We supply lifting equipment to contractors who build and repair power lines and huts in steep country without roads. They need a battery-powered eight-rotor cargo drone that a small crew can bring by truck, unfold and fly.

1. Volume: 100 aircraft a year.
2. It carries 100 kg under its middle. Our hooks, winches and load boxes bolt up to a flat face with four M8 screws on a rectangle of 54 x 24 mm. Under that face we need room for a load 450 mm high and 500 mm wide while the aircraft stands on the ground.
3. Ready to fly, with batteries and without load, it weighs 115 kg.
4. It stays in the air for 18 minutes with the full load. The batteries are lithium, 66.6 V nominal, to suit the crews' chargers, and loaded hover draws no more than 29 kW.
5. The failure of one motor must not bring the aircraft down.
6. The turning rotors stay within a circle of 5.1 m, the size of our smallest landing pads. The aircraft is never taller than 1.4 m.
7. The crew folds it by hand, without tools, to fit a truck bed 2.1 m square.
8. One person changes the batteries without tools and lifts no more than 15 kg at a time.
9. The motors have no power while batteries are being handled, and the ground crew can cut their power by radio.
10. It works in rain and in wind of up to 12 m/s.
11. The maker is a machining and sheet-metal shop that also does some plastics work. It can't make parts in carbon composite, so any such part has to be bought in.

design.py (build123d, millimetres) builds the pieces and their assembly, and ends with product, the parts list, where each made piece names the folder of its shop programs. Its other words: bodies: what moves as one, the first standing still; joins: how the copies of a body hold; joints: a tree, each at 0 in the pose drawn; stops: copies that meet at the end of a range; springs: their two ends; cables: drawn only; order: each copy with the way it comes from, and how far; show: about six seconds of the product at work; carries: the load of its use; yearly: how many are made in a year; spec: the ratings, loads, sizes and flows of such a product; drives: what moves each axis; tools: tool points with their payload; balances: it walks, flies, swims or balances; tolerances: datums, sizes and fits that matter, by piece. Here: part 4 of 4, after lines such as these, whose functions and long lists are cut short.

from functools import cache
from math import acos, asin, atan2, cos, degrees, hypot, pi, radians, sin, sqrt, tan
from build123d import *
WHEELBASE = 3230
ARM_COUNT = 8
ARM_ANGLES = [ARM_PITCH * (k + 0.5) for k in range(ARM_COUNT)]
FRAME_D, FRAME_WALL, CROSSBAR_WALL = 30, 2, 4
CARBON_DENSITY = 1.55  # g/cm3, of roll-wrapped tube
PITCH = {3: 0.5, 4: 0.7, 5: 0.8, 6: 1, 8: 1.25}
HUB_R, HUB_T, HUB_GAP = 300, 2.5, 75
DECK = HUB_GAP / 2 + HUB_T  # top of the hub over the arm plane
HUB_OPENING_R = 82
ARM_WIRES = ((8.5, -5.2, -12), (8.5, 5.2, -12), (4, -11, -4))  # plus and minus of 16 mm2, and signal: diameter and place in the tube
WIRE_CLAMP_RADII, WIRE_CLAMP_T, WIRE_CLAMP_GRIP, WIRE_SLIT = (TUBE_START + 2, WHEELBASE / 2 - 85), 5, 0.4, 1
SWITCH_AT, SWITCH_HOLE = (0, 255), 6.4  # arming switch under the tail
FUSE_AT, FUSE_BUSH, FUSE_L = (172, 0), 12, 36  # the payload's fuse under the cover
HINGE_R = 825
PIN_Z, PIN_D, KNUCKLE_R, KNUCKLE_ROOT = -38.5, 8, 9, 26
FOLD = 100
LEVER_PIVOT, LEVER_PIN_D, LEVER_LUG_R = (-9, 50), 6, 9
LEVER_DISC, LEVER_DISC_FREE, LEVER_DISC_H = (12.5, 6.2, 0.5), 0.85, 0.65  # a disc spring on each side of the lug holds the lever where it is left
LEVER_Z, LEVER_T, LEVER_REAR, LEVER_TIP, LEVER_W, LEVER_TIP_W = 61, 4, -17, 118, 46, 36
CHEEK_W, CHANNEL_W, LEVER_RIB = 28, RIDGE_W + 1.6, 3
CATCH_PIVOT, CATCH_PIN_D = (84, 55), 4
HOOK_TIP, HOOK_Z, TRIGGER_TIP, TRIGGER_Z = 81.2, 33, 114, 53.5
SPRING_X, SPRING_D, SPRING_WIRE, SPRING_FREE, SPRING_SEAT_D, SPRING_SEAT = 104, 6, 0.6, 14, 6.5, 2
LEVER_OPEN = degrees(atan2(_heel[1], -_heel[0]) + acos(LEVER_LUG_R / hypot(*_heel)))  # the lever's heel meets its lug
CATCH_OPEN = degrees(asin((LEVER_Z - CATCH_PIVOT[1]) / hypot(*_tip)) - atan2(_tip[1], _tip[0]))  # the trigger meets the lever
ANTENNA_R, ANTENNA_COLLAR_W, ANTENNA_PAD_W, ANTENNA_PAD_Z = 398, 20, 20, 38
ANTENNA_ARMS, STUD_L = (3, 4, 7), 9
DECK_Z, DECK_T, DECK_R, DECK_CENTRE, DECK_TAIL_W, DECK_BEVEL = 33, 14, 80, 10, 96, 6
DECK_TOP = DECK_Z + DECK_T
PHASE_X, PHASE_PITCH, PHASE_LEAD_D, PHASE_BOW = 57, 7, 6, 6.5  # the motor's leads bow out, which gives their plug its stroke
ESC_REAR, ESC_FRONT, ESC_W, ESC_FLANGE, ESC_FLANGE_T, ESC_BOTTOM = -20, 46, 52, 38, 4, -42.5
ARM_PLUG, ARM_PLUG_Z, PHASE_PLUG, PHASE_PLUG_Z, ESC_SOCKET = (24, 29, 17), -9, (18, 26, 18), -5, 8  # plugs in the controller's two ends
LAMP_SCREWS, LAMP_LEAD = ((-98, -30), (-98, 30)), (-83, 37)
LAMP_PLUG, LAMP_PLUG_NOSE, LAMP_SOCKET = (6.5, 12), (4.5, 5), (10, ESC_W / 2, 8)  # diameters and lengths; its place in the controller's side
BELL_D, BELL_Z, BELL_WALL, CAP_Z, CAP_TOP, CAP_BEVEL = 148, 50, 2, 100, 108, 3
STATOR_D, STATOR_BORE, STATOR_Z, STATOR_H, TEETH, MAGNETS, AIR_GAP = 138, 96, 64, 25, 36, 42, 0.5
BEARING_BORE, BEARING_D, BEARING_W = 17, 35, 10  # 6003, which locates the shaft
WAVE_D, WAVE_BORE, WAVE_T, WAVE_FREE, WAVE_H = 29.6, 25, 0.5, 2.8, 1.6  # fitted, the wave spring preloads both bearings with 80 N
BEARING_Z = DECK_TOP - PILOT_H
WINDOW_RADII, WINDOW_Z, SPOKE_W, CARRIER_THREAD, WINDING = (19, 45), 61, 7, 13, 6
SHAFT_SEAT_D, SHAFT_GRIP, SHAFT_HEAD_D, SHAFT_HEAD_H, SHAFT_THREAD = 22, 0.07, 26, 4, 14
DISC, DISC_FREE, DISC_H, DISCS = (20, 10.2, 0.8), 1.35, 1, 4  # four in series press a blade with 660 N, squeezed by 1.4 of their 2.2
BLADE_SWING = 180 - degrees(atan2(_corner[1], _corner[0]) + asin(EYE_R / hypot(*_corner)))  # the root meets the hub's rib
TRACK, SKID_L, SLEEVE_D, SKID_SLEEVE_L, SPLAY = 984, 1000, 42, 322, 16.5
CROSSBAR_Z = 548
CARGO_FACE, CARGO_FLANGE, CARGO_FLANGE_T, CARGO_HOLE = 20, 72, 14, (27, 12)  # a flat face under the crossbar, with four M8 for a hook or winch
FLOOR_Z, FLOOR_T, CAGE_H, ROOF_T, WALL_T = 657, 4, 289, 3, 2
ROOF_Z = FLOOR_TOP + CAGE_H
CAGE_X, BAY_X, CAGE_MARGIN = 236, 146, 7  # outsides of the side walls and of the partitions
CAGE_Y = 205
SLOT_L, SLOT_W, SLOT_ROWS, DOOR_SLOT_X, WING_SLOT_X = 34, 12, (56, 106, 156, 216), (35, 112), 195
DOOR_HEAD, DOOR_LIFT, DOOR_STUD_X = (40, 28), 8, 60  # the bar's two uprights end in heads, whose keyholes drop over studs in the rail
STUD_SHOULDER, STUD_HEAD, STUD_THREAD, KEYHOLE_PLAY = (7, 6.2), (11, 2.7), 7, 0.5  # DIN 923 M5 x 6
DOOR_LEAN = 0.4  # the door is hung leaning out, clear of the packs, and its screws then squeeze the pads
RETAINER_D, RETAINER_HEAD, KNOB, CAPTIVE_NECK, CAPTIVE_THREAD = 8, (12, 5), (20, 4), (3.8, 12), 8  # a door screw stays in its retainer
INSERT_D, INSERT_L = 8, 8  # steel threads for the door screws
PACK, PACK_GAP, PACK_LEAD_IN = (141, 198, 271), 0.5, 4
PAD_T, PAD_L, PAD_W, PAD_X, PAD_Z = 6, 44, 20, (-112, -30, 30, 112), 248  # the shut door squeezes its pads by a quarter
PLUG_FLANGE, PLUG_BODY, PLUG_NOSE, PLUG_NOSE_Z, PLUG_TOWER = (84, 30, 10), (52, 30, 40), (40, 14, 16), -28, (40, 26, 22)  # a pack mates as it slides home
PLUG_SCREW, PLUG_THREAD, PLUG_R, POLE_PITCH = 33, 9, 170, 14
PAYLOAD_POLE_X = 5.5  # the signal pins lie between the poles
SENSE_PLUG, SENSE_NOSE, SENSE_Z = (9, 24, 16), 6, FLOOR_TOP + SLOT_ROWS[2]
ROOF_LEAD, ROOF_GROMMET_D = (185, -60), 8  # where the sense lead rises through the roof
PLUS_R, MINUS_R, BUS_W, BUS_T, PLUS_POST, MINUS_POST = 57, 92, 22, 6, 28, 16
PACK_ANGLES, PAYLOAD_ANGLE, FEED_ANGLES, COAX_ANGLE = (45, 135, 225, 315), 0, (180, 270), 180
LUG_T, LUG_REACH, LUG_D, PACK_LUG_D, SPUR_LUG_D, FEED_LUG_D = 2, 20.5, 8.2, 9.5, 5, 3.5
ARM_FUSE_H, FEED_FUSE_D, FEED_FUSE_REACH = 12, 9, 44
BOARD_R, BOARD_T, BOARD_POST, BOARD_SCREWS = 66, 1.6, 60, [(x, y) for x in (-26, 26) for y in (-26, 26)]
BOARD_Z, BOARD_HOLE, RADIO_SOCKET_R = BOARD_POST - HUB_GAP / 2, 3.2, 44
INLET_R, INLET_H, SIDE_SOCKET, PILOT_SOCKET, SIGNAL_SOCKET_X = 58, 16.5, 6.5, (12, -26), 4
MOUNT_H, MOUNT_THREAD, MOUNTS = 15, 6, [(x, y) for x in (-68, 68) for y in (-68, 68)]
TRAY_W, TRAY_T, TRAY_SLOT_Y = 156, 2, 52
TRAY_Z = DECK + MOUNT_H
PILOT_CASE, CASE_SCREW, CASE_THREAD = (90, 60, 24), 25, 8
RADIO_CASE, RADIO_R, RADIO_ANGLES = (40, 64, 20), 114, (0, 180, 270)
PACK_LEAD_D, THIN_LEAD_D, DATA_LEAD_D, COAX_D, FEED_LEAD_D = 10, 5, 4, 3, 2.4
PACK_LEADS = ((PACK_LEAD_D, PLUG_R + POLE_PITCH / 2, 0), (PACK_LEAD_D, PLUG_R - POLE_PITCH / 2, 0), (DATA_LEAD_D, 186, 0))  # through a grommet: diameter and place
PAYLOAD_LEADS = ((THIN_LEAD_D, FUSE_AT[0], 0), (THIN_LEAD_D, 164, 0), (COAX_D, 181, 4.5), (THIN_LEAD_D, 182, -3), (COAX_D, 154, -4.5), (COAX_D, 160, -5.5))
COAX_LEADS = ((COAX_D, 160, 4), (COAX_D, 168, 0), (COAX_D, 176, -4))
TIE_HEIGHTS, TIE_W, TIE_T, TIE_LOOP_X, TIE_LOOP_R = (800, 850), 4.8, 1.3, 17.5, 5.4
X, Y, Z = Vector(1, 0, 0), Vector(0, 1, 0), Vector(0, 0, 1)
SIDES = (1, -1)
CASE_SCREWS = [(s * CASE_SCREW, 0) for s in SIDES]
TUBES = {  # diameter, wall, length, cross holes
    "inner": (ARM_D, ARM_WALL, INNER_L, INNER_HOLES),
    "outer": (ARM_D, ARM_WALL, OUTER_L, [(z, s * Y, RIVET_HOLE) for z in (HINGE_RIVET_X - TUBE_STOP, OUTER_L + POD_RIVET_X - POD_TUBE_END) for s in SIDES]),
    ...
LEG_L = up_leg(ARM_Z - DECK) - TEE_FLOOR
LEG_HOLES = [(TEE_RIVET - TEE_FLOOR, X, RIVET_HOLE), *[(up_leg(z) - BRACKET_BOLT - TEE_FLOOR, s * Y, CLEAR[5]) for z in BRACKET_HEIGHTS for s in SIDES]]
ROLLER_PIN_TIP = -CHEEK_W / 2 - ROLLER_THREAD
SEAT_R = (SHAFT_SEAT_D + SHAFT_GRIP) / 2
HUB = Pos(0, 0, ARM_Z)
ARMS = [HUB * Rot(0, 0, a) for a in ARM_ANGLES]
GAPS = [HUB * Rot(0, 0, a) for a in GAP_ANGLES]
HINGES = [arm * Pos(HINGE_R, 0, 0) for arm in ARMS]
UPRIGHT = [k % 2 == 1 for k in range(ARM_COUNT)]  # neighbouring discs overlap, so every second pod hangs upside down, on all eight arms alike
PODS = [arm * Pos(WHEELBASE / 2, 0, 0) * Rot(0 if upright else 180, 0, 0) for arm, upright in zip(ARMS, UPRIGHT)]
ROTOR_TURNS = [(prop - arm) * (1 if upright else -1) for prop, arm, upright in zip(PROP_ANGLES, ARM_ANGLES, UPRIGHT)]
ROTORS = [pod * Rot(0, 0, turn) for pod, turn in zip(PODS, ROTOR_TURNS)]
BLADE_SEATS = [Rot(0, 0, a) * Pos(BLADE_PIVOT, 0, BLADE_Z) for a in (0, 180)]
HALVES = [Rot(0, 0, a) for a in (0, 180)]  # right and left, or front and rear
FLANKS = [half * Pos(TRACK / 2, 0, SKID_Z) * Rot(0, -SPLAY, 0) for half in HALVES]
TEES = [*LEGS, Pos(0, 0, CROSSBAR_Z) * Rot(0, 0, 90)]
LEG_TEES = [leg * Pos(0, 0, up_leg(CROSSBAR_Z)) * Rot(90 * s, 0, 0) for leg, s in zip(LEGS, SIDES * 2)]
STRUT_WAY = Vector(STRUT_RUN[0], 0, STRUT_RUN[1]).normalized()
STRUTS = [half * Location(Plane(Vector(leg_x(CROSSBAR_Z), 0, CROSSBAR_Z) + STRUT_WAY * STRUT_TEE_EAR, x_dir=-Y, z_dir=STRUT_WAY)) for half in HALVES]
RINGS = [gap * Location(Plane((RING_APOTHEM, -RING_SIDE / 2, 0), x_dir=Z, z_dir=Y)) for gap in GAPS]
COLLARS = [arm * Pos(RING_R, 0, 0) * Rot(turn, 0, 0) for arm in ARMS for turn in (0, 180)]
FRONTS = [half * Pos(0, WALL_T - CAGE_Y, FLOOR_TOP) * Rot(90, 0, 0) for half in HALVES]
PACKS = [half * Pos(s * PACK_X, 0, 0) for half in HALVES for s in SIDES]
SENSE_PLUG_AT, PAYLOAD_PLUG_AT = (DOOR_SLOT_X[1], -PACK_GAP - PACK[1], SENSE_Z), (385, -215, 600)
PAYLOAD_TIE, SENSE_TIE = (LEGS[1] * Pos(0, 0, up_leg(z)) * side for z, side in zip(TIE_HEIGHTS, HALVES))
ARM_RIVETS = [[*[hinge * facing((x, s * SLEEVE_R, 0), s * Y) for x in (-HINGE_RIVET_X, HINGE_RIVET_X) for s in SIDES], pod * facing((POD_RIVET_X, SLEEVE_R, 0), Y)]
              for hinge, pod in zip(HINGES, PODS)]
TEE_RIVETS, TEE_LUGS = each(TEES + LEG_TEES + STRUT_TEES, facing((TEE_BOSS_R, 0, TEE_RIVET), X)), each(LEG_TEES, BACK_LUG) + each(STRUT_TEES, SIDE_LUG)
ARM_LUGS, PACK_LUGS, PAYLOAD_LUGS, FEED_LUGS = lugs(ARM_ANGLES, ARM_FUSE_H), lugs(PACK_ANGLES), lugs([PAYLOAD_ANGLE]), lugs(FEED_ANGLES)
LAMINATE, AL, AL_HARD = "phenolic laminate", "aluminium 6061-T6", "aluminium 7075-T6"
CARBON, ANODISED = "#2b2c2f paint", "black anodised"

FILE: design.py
MADE = {
    **dict.fromkeys(["Cage roof", "Cage side", "Cage wing", "Cage door", "Avionics tray"], (LAMINATE, "#2b2c2f plastic")),
    **dict.fromkeys(["Upper hub plate", "Lower hub plate", "Cage floor"], (AL_HARD, CARBON)),
    **dict.fromkeys(["Fixed hinge", "Moving hinge", "Latch lever", "Latch catch", "Propeller hub", "Propeller plate"], (AL_HARD, ANODISED)),
    **dict.fromkeys(["Arm socket", "Brace collar", "Antenna collar", "Brace fork", "Strut collar", "Pod clamp", "Motor deck", "Stator carrier", "Rotor cap",
                     "Tee", "Cargo tee", "Leg tee", "Strut tee", "Leg bracket", "Cargo plate", "Cage post", "Door rail", "Door bar", "Wing cleat"], (AL, ANODISED)),
    **dict.fromkeys(["Cover gasket", "Door pad"], ("foam", "black foam")),
    "Skid sleeve": ("foam", "black rubber"),  # firm closed-cell EVA with a skin
    "Cable clamp": ("rubber EPDM", "black rubber"),
    **dict.fromkeys(["Plus bus ring", "Minus bus ring"], ("copper", "tin")),
    **dict.fromkeys(["Rotor shaft", "Latch roller", "Roller pin"], ("stainless steel 420", "stainless steel")),
    **dict.fromkeys(["Rim filler", "Pack runner"], ("aluminium 6063-T6", ANODISED)),
    "Shaft spacer": (AL_HARD, "aluminium"), "Cover": ("ASA", "#3a3c40 plastic"),
    "Pod cover": ("PA6-GF30", "#1c1c1e plastic"), "Catch spring": ("stainless steel 304", "stainless steel"), "Signal board": ("FR4", "green plastic"),
}
# Every screw that has no lock nut, patch or serration goes in with threadlocker, which the joins don't list
FASTENERS = {
    "ISO7380 M5x45": ["Tee bolt"], "ISO7380 M5x20": ["Fork screw"], "ISO7380 M5x16": ["Cargo plate screw", "Post screw", "Cleat screw", "Rib screw"],
    "ISO7380 M5x12": ["Filler screw", "Bracket screw", "Rail screw", "Web screw"], "ISO7380 M4x12": ["Cover screw"], "ISO7380 M4x10": ["Insulator screw", "Wing screw"],
    "ISO7380 M4x14": ["Plug screw"], "ISO7380 M4x5": ["Door bar screw"], "ISO10642 M4x16": ["Runner screw"], "ISO4762 M4x6": ["Pack stop"],
    "ISO7380 M4x8": ["Mount screw"], "ISO7380 M4x6": ["Tray screw"], "ISO7380 M3x10": ["Board screw"], "ISO7380 M3x8": ["Case screw"], "ISO4762 M6x16": ["Deck screw"],
    "ISO4762 M5x45": ["Leg bolt"], "ISO4762 M5x30": ["Hinge pinch screw"], "ISO4762 M5x25": ["Pod pinch screw"], "ISO4762 M5x20": ["Carrier screw"],
    "ISO4762 M5x16": ["Propeller screw"], "ISO4762 M4x18": ["Collar screw"], "ISO4762 M4x16": ["Tee screw"], "ISO4762 M4x10": ["Controller screw", "Pod cover screw"], "ISO4762 M3x10": ["Lamp screw"],
    "ISO7040 M6": ["Hinge nut"], "ISO4035 M6x0.75": ["Switch nut"], "ISO7040 M5": ["Leg nut", "Tee nut", "Roller nut"], "ISO4035 M12x1": ["Fuse holder nut"], "ISO2338 5x16": ["Arm peg"],
    "CLINCH M4": ["Cover nut"], "ISO2338 6x28": ["Lever pin"], "ISO2338 4x28": ["Catch pin"], "BEARING 6903": ["Top bearing outer ring", "Top bearing inner ring"],
}


def thread(male, m, start, end, x=0, y=0):
    return {"male": male, "d": m, "pitch": PITCH[m], "from": [x, y, start], "to": [x, y, end]}


def unit(bought, material, finish, grams, *threads, **more):
    return {"bought": bought, "material": material, "finish": finish, "grams": grams, **({"threads": list(threads)} if threads else {}), **more}


def standoff(bought, material, finish, grams, m, length, depth):
    return unit(bought, material, finish, grams, thread(False, m, 0, depth), thread(False, m, length, length - depth))


def antenna(bought, grams):
    return unit(bought, "ABS", "black plastic", grams, thread(True, 8, 0, -STUD_L))


def radio_unit(bought, grams):
    return unit(bought, "aluminium", "dark grey paint", grams, *[thread(False, 3, 0, CASE_THREAD, y, x) for x, y in CASE_SCREWS])


def carbon_tube(d, wall, length, cross_holes, mitre=0):
    cut = f"cut to {round(length, 1):g}" + f", one end at {mitre:g} degrees" * bool(mitre) + ", cross-drilled" * bool(cross_holes)
    return unit(f"roll-wrapped carbon-fibre tube {d} x {wall}, lengthwise and 45 degree plies under a glass scrim, 120 C epoxy, sanded, {cut}",
                "carbon composite", CARBON, round(pi * (d - wall) * wall * length * CARBON_DENSITY / 1000))


PLANNED = {"Roller pin": {"threads": [thread(True, 5, ROLLER_PIN_TIP, -CHEEK_W / 2 + 1)]}}
RIVET, LONG_RIVET = "blind rivet 4 x 10, dome, stainless A2, grip 4.5 to 6.5", "blind rivet 4 x 12, dome, stainless A2, grip 6.5 to 8.5"
MOTOR = "frameless motor, outer rotor, stator 138 x 25, 42 poles, 45 KV, 75 V, 95 A rated, 170 A peak, 20 N m rated, 35 N m peak"
LAMP = "navigation lamp 12 V 3 W, IP67"
BEARING = "ball bearing 6003-2RS C3, 17 x 35 x 10"
BLADE = "folding propeller blade 54 x 20, carbon composite, steel bush of 10, sold in balanced pairs, marked"
BOUGHT = {
    # The glass scrim keeps the carbon off the aluminium. Tubes are bonded with toughened epoxy, their cut ends and holes are sealed with it, and the stainless rivets are set wet.
    "Inner arm tube": carbon_tube(*TUBES["inner"]), "Outer arm tube": carbon_tube(*TUBES["outer"]), "Ring tube": carbon_tube(*TUBES["ring"]),
    "Strut tube": carbon_tube(*TUBES["strut"]), "Leg tube": carbon_tube(FRAME_D, FRAME_WALL, LEG_L, LEG_HOLES, SPLAY), "Skid tube": carbon_tube(*TUBES["skid"]),
    "Side bar": carbon_tube(*TUBES["side bar"]), "Crossbar": carbon_tube(*TUBES["crossbar"]), "Cargo post": carbon_tube(*TUBES["post"]),
    "Stator": unit(MOTOR, "electrical steel and copper", "copper", 1150), "Magnet ring": unit(MOTOR, "steel and magnets", ANODISED, 480),
    "Speed controller": unit("potted speed controller 18S 75 V, 120 A continuous, 200 A peak, PWM and CAN, sealed IP67, with heat sink and sockets for supply, motor and lamp", "aluminium", ANODISED, 450),
    "Arm plug": unit("keyed and latched plug, two poles and four signal pins, 100 V 120 A, 200 A peak", "PA6", "black plastic", 22),
    "Phase plug": unit("keyed and latched plug, three poles, 100 V 120 A, 200 A peak", "PA6", "black plastic", 18),
    "Lamp plug": unit("sealed round plug, keyed, two poles, 30 V 1 A, moulded on the lamp's lead", "PA6", "black plastic", 1),
    "Upper blade": unit(f"{BLADE} CCW", "carbon composite", "#62666c plastic", 250), "Lower blade": unit(f"{BLADE} CW", "carbon composite", "#62666c plastic", 250),
    "Bearing outer ring": unit(BEARING, "bearing steel", "steel", 28), "Bearing inner ring": unit(BEARING, "bearing steel", "steel", 11),
    "Wave spring": unit(f"wave spring for a bearing of 30, {WAVE_FREE} free, {WAVE_H} fitted, 80 N", "stainless steel 301", "stainless steel", 0.75, flexible=True),
    "Lever spring": unit(f"stainless disc spring 12.5 x 6.2 x 0.5, {LEVER_DISC_FREE} free, {LEVER_DISC_H} fitted, 230 N", "stainless steel 301", "stainless steel", 0.4, flexible=True),
    "Throat liner": unit("nylon edge bushing for a hole of 44, bore 36, flange 49.5, rounded mouth", "PA6", "black plastic", 5),
    "Lamp": unit(LAMP, "PC", "#1c1c1e plastic", 35), "Lamp lens": unit(LAMP, "PC", "white plastic", 8),
    "Shaft washer": unit("heavy washer DIN 7349 8.4 x 21 x 4, stainless", "stainless steel", "stainless steel", 9.1),
    "Disc spring": unit(f"pack of four stainless disc springs 20 x 10.2 x 0.8 in series, {DISCS * DISC_FREE:g} free, {DISCS * DISC_H} fitted, 660 N", "stainless steel 301", "stainless steel", 6, flexible=True),
    "Steel washer": unit("shim washer 10.5 x 30 x 1, hardened stainless", "stainless steel", "blackened steel", 4.9),
    "Gasket stop": unit("nylon spacer 4.2 x 8 x 2", "PA6", "black plastic", 0.1),
    "Blade washer": unit("nylon washer 10.3 x 30 x 1", "PA6", "black plastic", 0.7),
    "Blade bolt": unit("shoulder screw 10 x 30, M8, ISO 7379, class 12.9, zinc-nickel plated, with locking patch", "steel 12.9", "blackened steel", 32.8, thread(True, 8, 0, -13)),
    "Hinge pin": unit("shoulder screw 8 x 30, M6, ISO 7379, stainless", "stainless steel", "stainless steel", 19, thread(True, 6, 0, -11)),
    "Hinge bush": unit("flanged composite bush 8 x 10 x 7.5, flange 15", "mild steel strip with sintered bronze and PTFE lining", "tin-plated steel", 2.3),
    "Rivet": unit(RIVET, "stainless steel 304", "stainless steel", 1.1, set=True), "Rivet mandrel": unit(RIVET, "stainless steel 304", "stainless steel", 0.43, set=True),
    "Long rivet": unit(LONG_RIVET, "stainless steel 304", "stainless steel", 1.2, set=True), "Long rivet mandrel": unit(LONG_RIVET, "stainless steel 304", "stainless steel", 0.5, set=True),
    "Socket screw": unit("flanged button head screw M6 x 12, ISO 7380-2, with locking patch", "steel 10.9", "blackened steel", 4.8, thread(True, 6, 0, -12)),
    "Shaft screw": unit("button head screw M8 x 16, ISO 7380, with locking patch", "steel 10.9", "blackened steel", 9.5, thread(True, 8, 0, -16)),
    "Lug screw": unit("flanged button head screw M6 x 8, ISO 7380-2, serrated", "steel 10.9", "zinc steel", 4, thread(True, 6, 0, -8)),
    "Slot grommet": unit("flanged oval grommet 31 x 9", "rubber EPDM", "black rubber", 1.5),
    "Phase grommet": unit("membrane grommet for a hole of 38 in a panel of 2.5, slit, and pierced for three leads of 6", "rubber EPDM", "black rubber", 3.5),
    "Lamp lead bush": unit("slit flanged nylon cable bush for a hole of 8, bore 3, 14 long", "PA6", "black plastic", 0.7),
    "Roof grommet": unit("rubber grommet for a hole of 8 in a panel of 3, bore 5", "rubber EPDM", "black rubber", 0.4),
    "Plug grommet": unit("half of a two-piece damping grommet for a hole of 12 in a panel of 3, bore 6, 40 shore A", "rubber EPDM", "black rubber", 0.4),
    "Plug sleeve": unit("flanged grommet sleeve 4.5 x 6 x 6, flange 15", "stainless steel", "stainless steel", 1.9),
    "Cable tie": unit("nylon cable tie, 4.8 wide, UV-stabilised", "PA6", "black plastic", 1.5, flexible=True),
    "Fuse holder": unit("panel fuse holder, bush M12 x 1, with fuse 6.3 x 32, 30 A 125 V dc", "PBT-GF30 V0", "black plastic", 14,
                        {"male": True, "d": FUSE_BUSH, "pitch": 1, "from": [0, 0, 0], "to": [0, 0, -15]}),
    **{name: unit(f"flanged oval membrane grommet 44 x 16, pierced for {leads}", "rubber EPDM", "black rubber", 4)
       for name, leads in (("Lead grommet", "two leads of 10 and one of 4"), ("Antenna grommet", "three leads of 3"), ("Payload grommet", "three leads of 5 and three of 3"))},
    "Door screw": unit("captive knurled thumb screw M5 x 20, thread 8 long, head 20 x 4", "stainless steel 303", "blackened steel", 12, thread(True, 5, -CAPTIVE_NECK[1], -CAPTIVE_NECK[1] - CAPTIVE_THREAD)),
    "Screw retainer": unit("press-in retainer for a captive screw M5, hole 8", "stainless steel 303", "blackened steel", 4.8),
    "Rail insert": unit("self-locking threaded insert M5, outside M8, 8 long", "stainless steel", "stainless steel", 1.7, thread(True, INSERT_D, INSERT_L, 0), thread(False, 5, INSERT_L, 0)),
    "Door stud": unit("slotted shoulder screw M5 x 6, DIN 923", "stainless steel", "blackened steel", 4.8, thread(True, 5, 0, -STUD_THREAD)),
    "Skid plug": unit("plain end plug for tube 30 x 2", "ABS", "black plastic", 3.9),
    "Battery": unit("slide-in lithium battery pack 18S 66.6 V 33 Ah, 400 A peak, sealed IP65, with handle, T-grooves, protection circuit, fuse, thermistor, CAN, "
                    "a 12 V 0.2 A standby output, and a solid-state switch with precharge that is off until its enable pin is high",
                    "lithium pouch cells", "#232427 plastic", 12500),
    "Battery plug": unit("blind-mate battery plug for a floating mount, keyed, two poles and five signal pins that mate last, sealed IP65 when mated, 100 V 180 A, 400 A peak", "PA6", "black plastic", 140,
                         *[thread(False, 4, 0, -PLUG_THREAD, s * PLUG_SCREW, PLUG_FLANGE[1] / 2) for s in SIDES]),
    "Sense plug": unit("keyed plug for the pack's sense socket, two poles, 30 V 1 A", "PA6", "red plastic", 4),
    "Arm fuse": unit("stud fuse 125 A 80 V dc, M6", "copper and ceramic", "tin", 12, thread(True, 6, 0, -BUS_T), thread(False, 6, ARM_FUSE_H, ARM_FUSE_H - 8)),
    "Feed fuse": unit("fused ring terminal 1 mm2, M6, with fuse 3 A 125 V dc", "copper and PA6", "black plastic", 6),
    "Feed lug": unit("ring terminal 1 mm2, M6", "copper, tinned", "tin", 1),
    "Payload plug": unit("power plug XT90 (2+2), keyed, shrouded sockets: two poles 100 V 40 A and two signal pins 2 A", "PA6", "black plastic", 16),
    "Arm lug": unit("tubular cable lug 16 mm2, M6", "copper, tinned", "tin", 6),
    "Battery lug": unit("tubular cable lug 25 mm2, M6", "copper, tinned", "tin", 8),
    "Spur lug": unit("tubular cable lug 4 mm2, M6", "copper, tinned", "tin", 2),
    "Plus insulator": standoff("insulating standoff M4 x 28, female-female", "PBT-GF30 V0", "red plastic", 5, 4, PLUS_POST, 8),
    "Minus insulator": standoff("insulating standoff M4 x 16, female-female", "PBT-GF30 V0", "black plastic", 3, 4, MINUS_POST, 8),
    "Board standoff": standoff("hexagon standoff M3 x 60, female-female, 5.5 across flats, nylon", "PA6", "black plastic", 1.8, 3, BOARD_POST, 10),
    "Rubber mount": standoff("rubber buffer mount 15 x 15 M4, two tapped holes", "rubber, 45 shore a", "black rubber", 7, 4, MOUNT_H, MOUNT_THREAD),
    "Arming switch": unit("sealed two-pole toggle switch with locking lever, bush M6 x 0.75, 28 V 3 A", "brass", "nickel", 6, {**thread(True, 6, -HUB_T, 5), "pitch": 0.75}),
    "Flight controller": unit("flight controller 5 V 2.5 W, two supply inputs, two inertial units, barometer and CAN", "aluminium", "dark grey paint", 130, *[thread(False, 3, 0, CASE_THREAD, *p) for p in CASE_SCREWS]),
    "Video radio": radio_unit("video and data radio 12 V 6 W", 80), "Control receiver": radio_unit("control receiver 5 V 0.5 W, with two switch outputs", 50), "RTK receiver": radio_unit("RTK receiver 5 V 1 W, two antennas", 60),
    "RTK antenna": antenna("GNSS helix antenna, M8 stud", 30), "GNSS compass": antenna("GNSS receiver and compass on mast, 5 V, M8 stud", 80),
    "Control antenna": antenna("stub antenna 2.4 GHz, M8 stud", 10), "Video antenna": antenna("whip antenna 1.4 GHz, M8 stud", 30),
}


def c(name, *numbers):
    return [f"{name}-{n}" for n in numbers]


def first(name, count):
    return c(name, *range(1, count + 1))


def of(k, name, count=1):
    """The copies that belong to arm k."""
    return c(name, *range(k * count + 1, (k + 1) * count + 1))


def one(k, name):
    return f"{name}-{k + 1}"


def rivets(*indices, kind="Rivet"):
    return [one(i, part) for i in indices for part in (kind, f"{kind} mandrel")]


def arm_rivets(k):
    """Two in the fixed hinge, two in the moving one, and one in the pod."""
    count = len(ARM_RIVETS[k])
    return [rivets(k * count + i) for i in range(count)]


def blades(k):
    return of(k // 2, "Upper blade" if UPRIGHT[k] else "Lower blade", 2)


def spot(frame, *point):
    return [round(v, 3) for v in (frame * Pos(*point)).position]


def way(frame, vector):
    return [round(v, 6) for v in (frame * Pos(vector)).position - frame.position]


def put(copies, frame, vector, travel):
    return {"put": [copies] if isinstance(copies, str) else copies, "from": way(frame, vector), "travel": travel}


def along(copies, frame, *moves):
    return {"put": [copies] if isinstance(copies, str) else copies, "path": [way(frame, Vector(m)) for m in moves]}


def group(name, base, *steps):
    return {"group": name, "steps": [{"put": [base]}, *steps]}


WORLD, EIGHT = Pos(), range(ARM_COUNT)
HUB_GROMMETS = ["Payload grommet-1", *first("Lead grommet", 4), "Antenna grommet-1"]
bodies, joints, stops, joins, springs, drives = {"frame": ["Lower hub plate-1"]}, [], [], [], [], []
for k in EIGHT:
    n, hinge, pod, rotor = k + 1, HINGES[k], PODS[k], ROTORS[k]
    bodies[f"arm {n}"] = [
        *[one(k, p) for p in ("Moving hinge", "Outer arm tube", "Pod clamp", "Motor deck", "Stator carrier", "Stator", "Bearing outer ring", "Top bearing outer ring", "Wave spring",
                              "Speed controller", "Arm plug", "Phase plug", "Phase grommet", "Lamp plug", "Lamp lead bush", "Pod cover", "Lamp", "Lamp lens")],
        *[q for p in ("Hinge bush", "Pod pinch screw", "Lamp screw") for q in of(k, p, 2)],
        *[q for p in ("Deck screw", "Carrier screw", "Controller screw", "Pod cover screw") for q in of(k, p, 4)],
        *[of(k, p, 2)[1] for p in ("Hinge pinch screw", "Cable clamp", "Throat liner")], *sum(arm_rivets(k)[2:], [])]
    bodies[f"lever {n}"] = [one(k, p) for p in ("Latch lever", "Latch roller", "Lever pin", "Roller pin", "Roller nut", "Catch pin", "Catch spring")]
    bodies[f"catch {n}"] = [one(k, "Latch catch")]
    bodies[f"rotor {n}"] = [*[one(k, p) for p in ("Rotor cap", "Magnet ring", "Rotor shaft", "Shaft spacer", "Shaft washer", "Shaft screw", "Propeller hub", "Propeller plate",
                                                  "Bearing inner ring", "Top bearing inner ring")],
                            *[q for p in ("Blade bolt", "Blade washer", "Steel washer", "Disc spring", "Rib screw") for q in of(k, p, 2)], *of(k, "Propeller screw", 4)]
    stowed = {f"rotor {n}": (90 - ROTOR_TURNS[k] + 180) % 360 - 180, f"blade {n}a": 90, f"blade {n}b": -90}
    joints += [
        {"name": f"latch {n}", "type": "hinge", "on": "frame", "moves": f"lever {n}", "at": spot(hinge, LEVER_PIVOT[0], 0, LEVER_PIVOT[1]), "axis": way(hinge, -Y),
         "range": [0, LEVER_OPEN], "after": {f"catch {n}": 14}, "holds_by": [one(k, "Latch catch"), one(k, "Moving hinge")]},
        {"name": f"catch {n}", "type": "hinge", "on": f"lever {n}", "moves": f"catch {n}", "at": spot(hinge, CATCH_PIVOT[0], 0, CATCH_PIVOT[1]), "axis": way(hinge, -Y), "range": [0, CATCH_OPEN]},
        {"name": f"fold {n}", "type": "hinge", "on": "frame", "moves": f"arm {n}", "at": spot(hinge, 0, 0, PIN_Z), "axis": way(hinge, Y), "range": [0, FOLD],
         "after": {**stowed, f"catch {n}": 14, f"latch {n}": 90}, "holds_by": [one(k, "Latch roller"), one(k, "Moving hinge")]},
        {"name": f"rotor {n}", "type": "hinge", "on": f"arm {n}", "moves": f"rotor {n}", "at": spot(pod, 0, 0, BEARING_Z + BEARING_W / 2), "axis": way(pod, Z)}]
    stops += [{"joint": f"fold {n}", "at": at, "between": [one(k, "Moving hinge"), one(k, "Fixed hinge")]} for at in (0, FOLD)]
    stops += [{"joint": f"catch {n}", "at": at, "between": [one(k, "Latch catch"), one(k, "Latch lever")]} for at in (0, CATCH_OPEN)]
    stops += [{"joint": f"latch {n}", "at": 0, "between": [one(k, "Latch roller"), one(k, "Moving hinge")]},
              {"joint": f"latch {n}", "at": LEVER_OPEN, "between": [one(k, "Latch lever"), one(k, "Fixed hinge")]}]
    for tag, blade, seat, washer in zip("ab", blades(k), BLADE_SEATS, of(k, "Steel washer", 2)):
        bodies[f"blade {n}{tag}"] = [blade]
        joints.append({"name": f"blade {n}{tag}", "type": "hinge", "on": f"rotor {n}", "moves": f"blade {n}{tag}", "at": spot(rotor * seat, 0, 0, 0), "axis": way(pod, Z),
                       "range": [-BLADE_SWING, BLADE_SWING], "holds_by": [washer, blade]})
    springs.append({"copy": one(k, "Catch spring"), "from": [f"catch {n}", spot(hinge, SPRING_X, 0, TRIGGER_Z - SPRING_SEAT)], "to": [f"lever {n}", spot(hinge, SPRING_X, 0, LEVER_Z + SPRING_SEAT)]})
    drives.append({"joint": f"rotor {n}", "by": [one(k, "Stator"), one(k, "Magnet ring")], "rated": 20, "peak": 35, "speed": 14400, "brake": False})
    joins += [
        [one(k, "Arm socket"), one(k, "Inner arm tube"), "glue"], [one(k, "Arm peg"), one(k, "Arm socket"), "press"],
        [one(k, "Fixed hinge"), one(k, "Inner arm tube"), "clamp"], *[[half, one(k, "Inner arm tube"), "clamp"] for half in of(k, "Brace collar", 2)],
        [one(k, "Moving hinge"), one(k, "Outer arm tube"), "clamp"], [one(k, "Pod clamp"), one(k, "Outer arm tube"), "clamp"],
        *[[plug, one(k, host), "press"] for plug, host in zip(of(k, "Cable clamp", 2), ("Inner arm tube", "Outer arm tube"))],
        *[[liner, one(k, host), "press"] for liner, host in zip(of(k, "Throat liner", 2), ("Fixed hinge", "Moving hinge"))],
        *[[one(k, plug), one(k, "Speed controller"), "press"] for plug in ("Arm plug", "Phase plug", "Lamp plug")],
        *[[bush, one(k, "Moving hinge"), "press"] for bush in of(k, "Hinge bush", 2)],
        *[[one(k, pin), one(k, "Latch lever"), "press"] for pin in ("Lever pin", "Catch pin")],
        [one(k, "Stator"), one(k, "Stator carrier"), "glue"], [one(k, "Magnet ring"), one(k, "Rotor cap"), "glue"], [one(k, "Rotor shaft"), one(k, "Rotor cap"), "press"],
        [one(k, "Bearing outer ring"), one(k, "Stator carrier"), "press"], *[[one(k, ring), one(k, "Rotor shaft"), "press"] for ring in ("Bearing inner ring", "Top bearing inner ring")],
        [one(k, "Cover nut"), "Upper hub plate-1", "press"], [one(k, "Lamp lead bush"), one(k, "Motor deck"), "press"],
        *[[fork, one(k, "Ring tube"), "glue"] for fork in of(k, "Brace fork", 2)]]
for j in range(4):
    leg, h = one(j, "Leg tube"), j // 2
    joins += [*[[bracket, leg, "clamp"] for bracket in of(j, "Leg bracket", 3)], [one(j, "Tee"), leg, "glue"],
              [one(j, "Leg tee"), leg, "clamp"], [one(j, "Leg tee"), one(h, "Side bar"), "glue"],
              [one(j, "Skid sleeve"), one(h, "Skid tube"), "glue"], [one(j, "Skid plug"), one(h, "Skid tube"), "glue"],
              [one(j + 16, "Brace fork"), one(h, "Strut tube"), "glue"], [one(j, "Screw retainer"), one(h, "Door bar"), "press"],
              [one(j, "Battery"), one(j, "Battery plug"), "press"]]  # pushed home by hand onto sprung contacts, and kept there by the door
for h in range(2):
    joins += [[one(h, "Strut tee"), one(h, "Side bar"), "clamp"], [one(h, "Strut tee"), "Crossbar-1", "glue"], [one(h, "Strut collar"), one(4 * h, "Ring tube"), "glue"],
              *[[pad, one(h, "Cage door"), "glue"] for pad in of(h, "Door pad", len(PAD_X))]]
joins += [["Cargo tee-1", "Cargo post-1", "glue"], ["Cargo post-1", "Cargo plate-1", "glue"], ["Sense plug-1", "Battery-4", "press"],
          *[[half, host, "press"] for i, half in enumerate(first("Plug grommet", 16)) for host in ("Cage roof-1", one(i % 8, "Plug sleeve"))],
          ["Slot grommet-1", "Cage wing-1", "glue"], *[[tie, "Leg tube-2", "tie"] for tie in first("Cable tie", 2)],
          *[[grommet, "Lower hub plate-1", "glue"] for grommet in HUB_GROMMETS],
          *[[one(i, "Antenna collar"), one(k, "Inner arm tube"), "clamp"] for i, k in enumerate(ANTENNA_ARMS)]]


def rivet_tee(i):
    """Counts through tees, leg tees and strut tees; the last sit on the thick crossbar, and take long rivets."""
    plain = len(TEES + LEG_TEES)
    return put(rivets(sum(map(len, ARM_RIVETS)) + i) if i < plain else rivets(i - plain, kind="Long rivet"), TEE_RIVETS[i], Z, 15)


def pinch_tee(i):
    return put(of(i, "Tee screw", 2), TEE_LUGS[i], -Z, 22)


def bolt_tee(i):
    return put(one(i, "Tee bolt"), TEES[i], X, 50), put(one(i, "Tee nut"), TEES[i], -X, 12)


def flank_steps(h):
    """One side of the landing frame."""
    flank, steps = FLANKS[h], [put(one(h, "Strut tee"), FLANKS[h], Y, 170), pinch_tee(4 + h)]
    for j, s in zip((2 * h, 2 * h + 1), SIDES):
        steps += [put(one(j, "Leg tee"), flank, s * Y, 50), put(one(j, "Leg tube"), flank, Z, 560), put(one(j, "Tee"), flank, -Z, 50), rivet_tee(5 + j), rivet_tee(j), pinch_tee(j)]
        for bracket, bolt, locknut in zip(of(j, "Leg bracket", 3), of(j, "Leg bolt", 3), of(j, "Leg nut", 3)):
            steps += [put(bracket, flank, Z, 450), put(bolt, flank, Y, 50), put(locknut, flank, -Y, 15)]
    steps += [put(one(h, "Skid tube"), flank, Y, 700), *bolt_tee(2 * h), *bolt_tee(2 * h + 1)]
    steps += [put(one(2 * h + i, name), flank, s * Y, travel) for name, travel in (("Skid sleeve", 330), ("Skid plug", 20)) for i, s in enumerate(SIDES)]
    return [group(f"flank {h + 1}", one(h, "Side bar"), *steps), put(f"@flank {h + 1}", HALVES[h], X, 150), rivet_tee(9 + h)]


def arm_steps(k):
    hinge, n, pins = HINGES[k], k + 1, arm_rivets(k)
    screws, plugs, liners = (of(k, name, 2) for name in ("Hinge pinch screw", "Cable clamp", "Throat liner"))
    collars = [put(copy, hinge, s * Y, 35) for name in ("Brace collar", "Collar screw") for copy, s in zip(of(k, name, 2), SIDES)]
    if k in ANTENNA_ARMS:
        i = ANTENNA_ARMS.index(k)
        collars += [put(one(i, "Antenna collar"), hinge, -X, 290), put(one(len(COLLARS) + i, "Collar screw"), hinge, Z, 25)]
    return [
        group(f"outer arm {n}", one(k, "Moving hinge"), *[put(bush, hinge, s * Y, 12) for bush, s in zip(of(k, "Hinge bush", 2), SIDES)], put(liners[1], hinge, X, 90),
              put(one(k, "Outer arm tube"), hinge, X, 90), put(plugs[1], hinge, X, 50), put(screws[1], hinge, Y, 35), put(pins[2], hinge, Y, 15), put(pins[3], hinge, -Y, 15)),
        group(f"latch {n}", one(k, "Latch lever"), put([one(k, "Latch roller"), one(k, "Catch spring")], hinge, -Z, 30), put(one(k, "Latch catch"), hinge, -Z, 30),
              put([one(k, "Roller pin"), one(k, "Catch pin")], hinge, Y, 40), put(one(k, "Roller nut"), hinge, -Y, 15)),
        group(f"fixed hinge {n}", one(k, "Fixed hinge"), put(liners[0], hinge, -X, 90)),
        group(f"arm {n}", one(k, "Inner arm tube"), put(plugs[0], hinge, -X, 15), *collars, put(one(k, "Arm socket"), hinge, -X, 170), put(one(k, "Arm peg"), hinge, -Z, 20),
              put(f"@fixed hinge {n}", hinge, X, 90), put(screws[0], hinge, Y, 35), put(pins[0], hinge, Y, 15), put(pins[1], hinge, -Y, 15),
              put(f"@outer arm {n}", hinge, X, 30), put(one(k, "Hinge pin"), hinge, Y, 50), put(one(k, "Hinge nut"), hinge, -Y, 20),
              *[put(disc, hinge, s * Y, 10) for disc, s in zip(of(k, "Lever spring", 2), SIDES)], along(f"@latch {n}", hinge, (15, 0, 0), (10, 0, 45)), put(one(k, "Lever pin"), hinge, Y, 40)),
        put(f"@arm {n}", WORLD, Z, 60)]


def pod_steps(k):
    """Motor and lamp come with their plugs on: each plug goes through the deck ahead of its part, and is pushed home last."""
    pod, n = PODS[k], k + 1
    lower, upper = ([one(k, f"{name} {ring} ring") for ring in ("outer", "inner")] for name in ("Bearing", "Top bearing"))
    return [
        group(f"stator {n}", one(k, "Stator carrier"), put(one(k, "Stator"), pod, Z, 45), put(one(k, "Wave spring"), pod, -Z, 60), put(upper, pod, -Z, 60),
              put(one(k, "Shaft spacer"), pod, -Z, 50), put(lower, pod, -Z, 20)),
        group(f"bell {n}", one(k, "Rotor cap"), put(one(k, "Rotor shaft"), pod, Z, 85), put(one(k, "Magnet ring"), pod, -Z, 70)),
        group(f"pod {n}", one(k, "Motor deck"), put(one(k, "Pod clamp"), pod, -Z, 20), put(of(k, "Deck screw", 4), pod, Z, 30),
              put(f"@stator {n}", pod, Z, 20), put(one(k, "Phase grommet"), pod, -Z, 20),
              put(of(k, "Carrier screw", 4), pod, -Z, 30), put(f"@bell {n}", pod, Z, 70), put(one(k, "Shaft washer"), pod, -Z, 15), put(one(k, "Shaft screw"), pod, -Z, 25),
              put(one(k, "Speed controller"), pod, -Z, 90), put(of(k, "Controller screw", 4), pod, -Z, 90),
              put([one(k, "Lamp"), one(k, "Lamp lens")], pod, Z, 75), put(of(k, "Lamp screw", 2), pod, Z, 45), put(one(k, "Lamp lead bush"), pod, -Z, 20),
              put(one(k, "Phase plug"), pod, X, 15), put(one(k, "Lamp plug"), pod, Y, 10), put(one(k, "Arm plug"), pod, -X, 115)),
        put(f"@pod {n}", pod, X, 90), put(of(k, "Pod pinch screw", 2), pod, Y, 30), put(arm_rivets(k)[4], pod, Y, 15),
        put(one(k, "Pod cover"), pod, -Z, 90), put(of(k, "Pod cover screw", 4), pod, -Z, 90)]


def brace_steps(name, i, frame, forks, *more):
    return group(f"{name} {i + 1}", one(i, name), *more, *[put(fork, frame, s * Z, 30) for fork, s in zip(forks, (-1, 1))])


def propeller_steps(k):
    """A propeller is built and balanced on the bench, and goes on as one."""
    pod, pair = PODS[k], lambda name: of(k, name, 2)
    layers = (pair("Blade washer"), blades(k), pair("Steel washer"), pair("Disc spring"), [one(k, "Propeller plate")], pair("Rib screw"), pair("Blade bolt"))
    return [group(f"propeller {k + 1}", one(k, "Propeller hub"), *[put(layer, pod, Z, 45) for layer in layers]),
            put(f"@propeller {k + 1}", pod, Z, 15), put(of(k, "Propeller screw", 4), pod, Z, 50)]


def down(copies, travel=40):
    return put(copies, WORLD, Z, travel)


def up(copies, travel=40):
    return put(copies, WORLD, -Z, travel)


order = [
    {"put": ["Cage floor-1"]}, up("Cargo plate-1"), down(first("Cargo plate screw", 4)), down(first("Pack runner", 4)), down(first("Runner screw", 16) + first("Pack stop", 4)),
    up("Cargo post-1"), up("Cargo tee-1", 50), rivet_tee(4),
    put("Crossbar-1", WORLD, X, 360), *bolt_tee(4),
    down(first("Cage post", 4)), up(first("Post screw", 4)), down(first("Cage side", 4), 300), down(first("Cage wing", 4), 300),
    down(first("Wing cleat", 4)), up(first("Cleat screw", 4)), *[put(one(j, "Wing screw"), WORLD, SIDES[j % 2] * Y, 15) for j in range(4)], put("Slot grommet-1", WORLD, -Y, 10),
    group("roof", "Cage roof-1", up(first("Door rail", 2)), down(first("Rail screw", 4)), *[put(of(h, name, 2), HALVES[h], -Y, 20) for h in range(2) for name in ("Rail insert", "Door stud")],
          down(first("Plug grommet", 8) + ["Roof grommet-1"], 10), up(first("Plug grommet", 16)[8:], 10), down(first("Plug sleeve", 8), 10),
          *[up(plug) for plug in first("Battery plug", 4)], down(first("Plug screw", 8))),
    down("@roof", 60), down(first("Post screw", 8)[4:]),
    *flank_steps(0), *flank_steps(1), down(first("Bracket screw", 16), 20),
    group("hub floor", "Lower hub plate-1", down(first("Plus insulator", 4) + first("Minus insulator", 4) + first("Board standoff", 4), 60), down("Arming switch-1"), up("Switch nut-1"),
          down(HUB_GROMMETS), *[step for k in EIGHT for step in arm_steps(k)], up(first("Socket screw", 32)),
          up(first("Insulator screw", 8) + first("Board screw", 4)), down(["Plus bus ring-1", "Minus bus ring-1"], 60), down(first("Insulator screw", 16)[8:], 60)),
    down("@hub floor"), down(first("Bracket screw", 24)[16:]),
    down(first("Arm fuse", 8), 60), down(first("Arm lug", 16) + first("Battery lug", 8) + first("Spur lug", 2) + first("Feed fuse", 2) + first("Feed lug", 2), 60), down(first("Lug screw", 30), 60),
    down("Signal board-1"), down(first("Board screw", 8)[4:]),
    down(first("Rim filler", 8), 90), up(first("Filler screw", 8), 25),
    group("deck", "Upper hub plate-1", up(first("Cover nut", 8)), down(first("Rubber mount", 4) + ["Video radio-1", "Control receiver-1", "RTK receiver-1"]),
          up(first("Mount screw", 4) + first("Case screw", 8)[2:]), down("Fuse holder-1", 50), up("Fuse holder nut-1")),
    down("@deck", 50), down(first("Socket screw", 64)[32:] + first("Web screw", 16)), down(first("Filler screw", 16)[8:]),
    *[step for k in EIGHT for step in (
        brace_steps("Ring tube", k, RINGS[k], of(k, "Brace fork", 2), *([put(one(k // 4, "Strut collar"), RINGS[k], Z, 250)] if k % 4 == 0 else [])),
        put(f"@Ring tube {k + 1}", GAPS[k], X, 60))],
    down(first("Fork screw", 16)),
    *[step for h in range(2) for step in (brace_steps("Strut tube", h, STRUTS[h], of(8 + h, "Brace fork", 2)),
                                          put(f"@Strut tube {h + 1}", HALVES[h], STRUT_WAY.rotate(Axis.Y, 90), 50), put(of(8 + h, "Fork screw", 2), STRUTS[h], X, 30))],
    *[step for k in EIGHT for step in pod_steps(k)],
    group("autopilot", "Avionics tray-1", down("Flight controller-1"), up(first("Case screw", 2))), down("@autopilot"), down(first("Tray screw", 4)),

    down(first("RTK antenna", 2) + ["GNSS compass-1"]), up(["Control antenna-1", "Video antenna-1"]),
    down("Cover gasket-1", 60), down(first("Gasket stop", 8)), down("Cover-1", 60), down(first("Cover screw", 8)),
    *[step for k in EIGHT for step in propeller_steps(k)],
    *[put(one(j, "Battery"), PACKS[j], Y, 230) for j in range(4)],
    *[step for h in range(2) for step in (
        group(f"door {h + 1}", one(h, "Cage door"), put([*of(h, "Door pad", len(PAD_X)), one(h, "Door bar")], HALVES[h], Y, 20),
              put(of(h, "Door bar screw", 4) + of(h, "Screw retainer", 2), HALVES[h], -Y, 15)),
        {**along(f"@door {h + 1}", HALVES[h], (0, 0, DOOR_LIFT), (0, -40, 0)), "turn": {"at": spot(FRONTS[h], 0, 0, WALL_T), "axis": way(HALVES[h], X), "angle": DOOR_LEAN}},
        put(of(h, "Door screw", 2), HALVES[h], -Y, 25))],
    put("Sense plug-1", WORLD, -Y, 20),
    up("Payload plug-1"), {"put": first("Cable tie", 2), "in_place": "tied"},
]


def cable(d, colour, *stations):
    """Each station is (body, frame, point, direction)."""
    return {"d": d, "finish": f"{colour} rubber", "through": [[body, spot(frame, *at), way(frame, Vector(heading).normalized())] for body, frame, at, heading in stations]}


def fixed(frame, *stations):
    return [("frame", frame, at, heading) for at, heading in stations]


def lug_mouth(seat, barrel, reach=LUG_REACH):
    return "frame", seat, (reach, 0, barrel / 2 + 0.2), X


def arm_wire(k, colour, start, d, y, z):
    """From the hub through both tubes to the arm's plug. It snakes in the outer tube, which gives 50 of slack for the 40 that the fold draws, and makes half a turn for a hanging pod."""
    arm, body, (inner, outer), bends = ARMS[k], f"arm {k + 1}", WIRE_CLAMP_RADII, 11
    snake = [(body, arm * Rot(0 if UPRIGHT[k] else 180 * i / (bends - 1), 0, 0), (HINGE_R + 90 + 59 * i, y, z + 22 * (i % 2)), X) for i in range(bends)]
    return cable(d, colour, start, *fixed(arm, ((inner - 4, y, z), X), ((inner + 15, y, z), X), ((HINGE_R - 30, y, z), X)), (body, arm, (HINGE_R + 30, y, z), X), *snake,
                 *[(body, PODS[k], (x, y, z), X) for x in (outer - WHEELBASE / 2 - 5, ESC_REAR - ARM_PLUG[0])])


def rim_socket(angle):
    return "frame", HUB * Rot(0, 0, angle), (BOARD_R, 0, SOCKET_Z), -X


# Supply rails
#   66.6 V (75.6 V full), 430 A in hover, 1200 A peak: four packs, each behind its own fuse and solid-state switch with precharge -> blind-mate plugs -> 25 mm2 leads -> plus and minus bus rings.
#   Each motor, 54 A from the bus in hover and 150 A peak (80 and 170 A in its phases; 107 A with one rotor out): bus rings -> 125 A fuse -> 16 mm2 silicone pair (200 C) in its arm -> arm plug ->
#   its speed controller (120 A, 200 A peak) -> phase plug -> three phase leads -> stator.
#   Payload, 66.6 V 20 A: bus rings -> 30 A fuse -> 4 mm2 pair -> the two poles of the XT90 (2+2) plug.
#   Standby, 12 V 15 mA: each pack, ahead of its switch -> a diode on the signal board -> two resettable fuses -> the arming switch's two poles -> two stop latches -> the packs' enable pins.
#   5 V 2 A, twice: bus rings -> 3 A fuse -> 1 mm2 pair -> a converter of its own on the signal board -> one of the flight controller's two inputs. Either carries all 1 A.
#   Control and RTK receivers: from both 5 V rails through diodes, each behind its own resettable fuse. Video radio, 12 V 0.5 A: a third converter, behind its own fuse.
#   Each lamp, 12 V 0.25 A: from its own speed controller, by the lamp plug.
# Signals
#   Throttles: flight controller -> signal board -> screened lead in each arm -> speed controller, which reports current and heat on the same lead. The motors have no brake or encoder.
#   All four packs report voltage, current and heat through their plugs. The red sense lead brings a share of the pack voltage by a second way.
#   Release: flight controller -> signal board -> two-core lead -> the two signal pins of the payload plug.
#   Isolation: a pack is off until its enable pin is high, so packs are loaded onto a dead bus. The arming switch then enables all four, and each precharges the controllers before it closes.
#   Either of the switch's two channels keeps all packs on; the flight controller reads both, and starts the motors only by radio, once the operator has left the rotors' ring.
#   Stop: the arming switch, or the radio. The control receiver's two switch outputs together, past the flight controller, trip both latches, and these drop the enable pins.
#   The latches live on the standby rail, so the bus stays dead until the arming switch is turned off and on again by hand.
#   Antennas, by leads outside the arm tubes: helices -> RTK receiver; whip -> video radio; stub -> control receiver; GNSS compass -> flight controller.
SOCKET_Z, RADIO_FACE, RADIO_Z, BOARD_PLUG_Z = BOARD_Z + BOARD_T + 2.4, RADIO_R - RADIO_CASE[0] / 2, DECK + RADIO_CASE[2] / 2, BOARD_Z + BOARD_T + 6
TOWER_FACE, TOWER_Z = PACK_GAP + PLUG_TOWER[1], ROOF_Z + PLUG_TOWER[2] / 2 + 2
POLES = (("red", 1), ("black", -1))
PHASE_WAY = ((0, PHASE_PLUG_Z + PHASE_PLUG[2] / 2), (PHASE_BOW, DECK_Z - 2), (0, STATOR_Z - WINDING))
LAMP_WAY = ((Vector(LAMP_SOCKET) + Y * LAMP_PLUG[1], Y), ((0, 48, 8), -X), ((-34, 34.5, 8), -X), ((LAMP_LEAD[0] + 14, 35, 8), -X), ((*LAMP_LEAD, 22), Z), ((*LAMP_LEAD, DECK_TOP), Z))
cables = []
for k in EIGHT:
    body = f"arm {k + 1}"
    cables += [arm_wire(k, colour, lug_mouth(seat, LUG_D), *wire) for (colour, _), seat, wire in zip(POLES, ARM_LUGS[2 * k:], ARM_WIRES)]
    cables.append(arm_wire(k, "grey", ("frame", ARMS[k], (BOARD_R, 0, SOCKET_Z), X), *ARM_WIRES[2]))
    cables += [cable(PHASE_LEAD_D, "black", *[(body, PODS[k], (PHASE_X + bow, s * PHASE_PITCH, z), Z) for bow, z in PHASE_WAY]) for s in (-1, 0, 1)]
    cables.append(cable(2.5, "black", *[(body, PODS[k], at, heading) for at, heading in LAMP_WAY]))
for j, (a, pack) in enumerate(zip(PACK_ANGLES, PACKS)):
    gap, out = HUB * Rot(0, 0, a), SIDES[j % 2]
    for (colour, s), seat, (d, r, _) in zip(POLES, PACK_LUGS[2 * j:], PACK_LEADS):
        body, _, mouth, _ = lug_mouth(seat, PACK_LUG_D)
        cables.append(cable(d, colour, *fixed(pack, ((out * (s * POLE_PITCH / 2 - 4), TOWER_FACE, TOWER_Z), Y)), *fixed(gap, ((r, 0, -DECK - 6), Z), ((r - 1, 0, -HUB_GAP / 2), (-0.2, 0, 1))),
                            (body, seat, mouth, -X)))
    d, r, _ = PACK_LEADS[2]
    cables.append(cable(d, "grey", *fixed(pack, ((out * POLE_PITCH, TOWER_FACE, TOWER_Z), Y)), *fixed(gap, ((r, 0, -DECK - 6), Z), ((r, 0, -10), Z), ((r - 40, 0, SOCKET_Z), -X)), rim_socket(a)))
cables.append(cable(THIN_LEAD_D, "red", lug_mouth(PAYLOAD_LUGS[0], SPUR_LUG_D), *fixed(HUB, ((FUSE_AT[0] - 25, 0, 16), X), ((FUSE_AT[0] - FUSE_BUSH / 2 + 1, 0, 16), X))))
starts = (fixed(HUB, ((*FUSE_AT, DECK - HUB_T - FUSE_L), -Z)), [lug_mouth(PAYLOAD_LUGS[1], SPUR_LUG_D), *fixed(HUB, ((PAYLOAD_LEADS[1][1], 0, -HUB_GAP / 2 + 4), -Z))],
          fixed(HUB * Rot(0, 0, SIDE_SOCKET), ((BOARD_R, 0, SOCKET_Z), X)) + fixed(HUB, ((FUSE_AT[0] - 12, 11, SOCKET_Z - 4), (1, 0, -0.3)), ((*PAYLOAD_LEADS[2][1:], -15), -Z)))
for (colour, s), start, (d, r, y) in zip((*POLES, ("black", 0)), starts, PAYLOAD_LEADS):
    tied = (TIE_LOOP_X + 3.6 * (not s), 2.6 * s)
    cables.append(cable(d, colour, *start, *fixed(HUB, ((r, y, -DECK - 8), -Z), ((r + 32, y, -DECK - 36 + 4 * s), X), ((275 + 3 * s, y - 60, -115 + 3 * s), (0.3, -1, -0.8))),
                        *fixed(PAYLOAD_TIE, *[((*tied, z), -Z) for z in (25, -8)]),
                        *fixed(WORLD, ((345 + 4 * s, -185 + y, 715), (0.8, -0.5, -1)), ((PAYLOAD_PLUG_AT[0] + PAYLOAD_POLE_X * s, *PAYLOAD_PLUG_AT[1:]), -Z))))
for i, a in enumerate(FEED_ANGLES):
    mouths = (lug_mouth(FEED_LUGS[2 * i], FEED_FUSE_D, FEED_FUSE_REACH), lug_mouth(FEED_LUGS[2 * i + 1], FEED_LUG_D))
    for (colour, s), mouth, (r, y) in zip(POLES, mouths, ((114, -1), (128, 9))):
        cables.append(cable(FEED_LEAD_D, colour, mouth, *fixed(HUB * Rot(0, 0, a), ((r, y, 10), Z), ((88, -2 * s, 23), -X), ((77, -2 * s, 36), Z), ((INLET_R + 9, -2 * s, 50), -X),
                                                               ((INLET_R, -2 * s, BOARD_Z + BOARD_T + INLET_H), -Z))))
cables.append(cable(4, "black", *fixed(HUB, ((*SWITCH_AT, HUB_T - DECK + 10), Z), ((0, SWITCH_AT[1] - 30, SOCKET_Z), -Y)), rim_socket(90)))
d, r, y = PAYLOAD_LEADS[3]
cables.append(cable(d, "red", *fixed(Pos(0, 0, SENSE_Z), ((SENSE_PLUG_AT[0], SENSE_PLUG_AT[1] - SENSE_PLUG[1], 0), -Y), ((BAY_X + 8, -CAGE_Y - 45, -8), X),
                                     ((WING_SLOT_X, -CAGE_Y - 4, 4), Y), ((WING_SLOT_X, -CAGE_Y + 6, 4), Y)),
                    *fixed(SENSE_TIE, *[((TIE_LOOP_X + 1, 0, z), Z) for z in (-10, 5)]),
                    *fixed(WORLD, ((ROOF_LEAD[0], ROOF_LEAD[1] - 25, ROOF_Z - 30), (0, 1, 0.6)), ((*ROOF_LEAD, ROOF_Z), Z), ((*ROOF_LEAD, ROOF_Z + 8), Z)),
                    *fixed(HUB, ((r, y, -DECK - 8), Z), ((r, y, -15), Z), ((FUSE_AT[0] - 12, -11.5, SOCKET_Z - 4), (-1, 0, 0.3))), rim_socket(-SIDE_SOCKET)))
for s in SIDES:
    x = s * SIGNAL_SOCKET_X
    cables.append(cable(4, "grey", *fixed(HUB, ((x, 0, BOARD_PLUG_Z), Z), ((x, 26, DECK + 5), Y), ((x, TRAY_SLOT_Y + 4, TRAY_Z + 3), Z), ((x, PILOT_CASE[1] / 2, TRAY_Z + 21), -Y))))
    x, y = s * PILOT_SOCKET[0], PILOT_SOCKET[1]
    cables.append(cable(3, "grey", *fixed(HUB, ((x, y, BOARD_PLUG_Z), Z), ((x, y - 13, DECK + 4), -Y), ((x, -TRAY_SLOT_Y, TRAY_Z + 3), Z), ((x, -PILOT_CASE[1] / 2, TRAY_Z + 18), Y))))
for a in RADIO_ANGLES:
    cables.append(cable(4, "grey", *fixed(HUB * Rot(0, 0, a), ((RADIO_SOCKET_R, 0, BOARD_PLUG_Z), Z), ((BOARD_R, 10, RADIO_Z - 3), (1, 0.2, 0)), ((RADIO_FACE, 10, RADIO_Z - 3), X))))
ANTENNA_LEADS = (  # arm, above or below it, the grommet's angle, the lead's place in it, and its radio's angle
    (ANTENNA_ARMS[0], 1, COAX_ANGLE, COAX_LEADS[2], None), (ANTENNA_ARMS[1], -1, COAX_ANGLE, COAX_LEADS[1], RADIO_ANGLES[1]), (ANTENNA_ARMS[1], 1, COAX_ANGLE, COAX_LEADS[0], RADIO_ANGLES[2]),
    (ANTENNA_ARMS[2], -1, PAYLOAD_ANGLE, PAYLOAD_LEADS[4], RADIO_ANGLES[0]), (ANTENNA_ARMS[2], 1, PAYLOAD_ANGLE, PAYLOAD_LEADS[5], RADIO_ANGLES[2]))
for k, s, slot, (d, r, y), radio_angle in ANTENNA_LEADS:
    side, foot = 1 if ARM_ANGLES[k] < (slot or 360) else -1, ANTENNA_PAD_Z + 7
    round_tube = [((ANTENNA_R - 36, side * 23, 20), (-1, side * 0.6, -1)), ((ANTENNA_R - 62, side * 24, -17), (-1, -side * 0.4, -1))] * (s > 0)
    run = fixed(ARMS[k], ((ANTENNA_R - 7, 0, s * foot), -X), *round_tube, ((HUB_R + 6, side * 8 * (s > 0), -DECK - 6), -X))
    run += fixed(HUB * Rot(0, 0, slot), ((r, y, -DECK - 4), Z), ((r, y, -20), Z), ((r - 45, 3 * y, SOCKET_Z + 4), -X), ((HUB_OPENING_R - 2, 4 * y, SOCKET_Z + 6), (-1, 0, 0.4)))
    if radio_angle is None:
        run += fixed(HUB, ((-30, TRAY_SLOT_Y - 14, DECK + 4), (0.3, 1, 0)), ((-30, TRAY_SLOT_Y, TRAY_Z + 3), Z), ((-30, PILOT_CASE[1] / 2, TRAY_Z + 18), -Y))
    else:
        port = -12 if radio_angle == slot else 22 if slot < COAX_ANGLE else -22
        turn = [((BOARD_R - 6, port, DECK + 1), Z)] if radio_angle == slot else [((RADIO_SOCKET_R, 2 * port, DECK + 4), (1, -port / 22, 0))]
        run += fixed(HUB * Rot(0, 0, radio_angle), *turn, ((HUB_OPENING_R, port, RADIO_Z), X), ((RADIO_FACE, port, RADIO_Z), X))
    cables.append(cable(d, "black", *run))


def every(**values):
    return {f"{name} {k + 1}": value for name, value in values.items() for k in EIGHT}


def swing(angle):
    return {f"blade {k + 1}{tag}": s * angle for k in EIGHT for tag, s in zip("ab", SIDES)}


PARKED = {f"rotor {k + 1}": (90 - ROTOR_TURNS[k] + 180) % 360 - 180 for k in EIGHT}
HANGING = {f"fold {k + 1}": 98 if UPRIGHT[k] else 88 for k in EIGHT}  # where a lowered arm hangs plumb
show = [
    {"move": every(rotor=1440), "seconds": 3, "steady": True},
    {"move": {joint: 1800 + angle for joint, angle in PARKED.items()}, "seconds": 1},
    {"move": {**swing(90), **every(catch=14)}, "seconds": 0.6}, {"move": every(latch=90), "seconds": 0.4},
    {"move": HANGING, "seconds": 1.2}, {"move": every(fold=0), "seconds": 1.2},
    {"move": every(latch=0), "seconds": 0.4}, {"move": {**swing(0), **every(catch=0)}, "seconds": 0.6},
]

product = {
    "name": "Heavy-lift cargo octocopter",
    "yearly": 100,
    "pieces": {**{name: {"folder": name.lower().replace(" ", "_"), "material": material, "finish": finish, **PLANNED.get(name, {})} for name, (material, finish) in MADE.items()},
               **{name: {"bought": size, **({"material": "stainless steel"} if size.startswith("ISO") else {})} for size, names in FASTENERS.items() for name in names}, **BOUGHT},
    "bodies": bodies, "joints": joints, "stops": stops, "joins": joins, "springs": springs, "drives": drives,
    "tools": [{"on": "Cargo tee-1", "at": [0, 0, CROSSBAR_Z - CARGO_FACE], "payload_kg": 100}],
    "carries": [{"on": ["Cargo tee-1"], "newtons": 981}],
    "tolerances": {"Rotor cap": {"features": [{"at": [SHAFT_SEAT_D / 2, 0, CAP_TOP], "size": "H7"}]}, "Rotor shaft": {"features": [{"at": [SEAT_R, 0, CAP_TOP], "size": "h5"}]}},
    "balances": True, "cables": cables, "order": order, "show": show,
    "spec": {"grams": 115000, "volts": 66.6, "watts": 29000, "run_hours": 0.3},
}
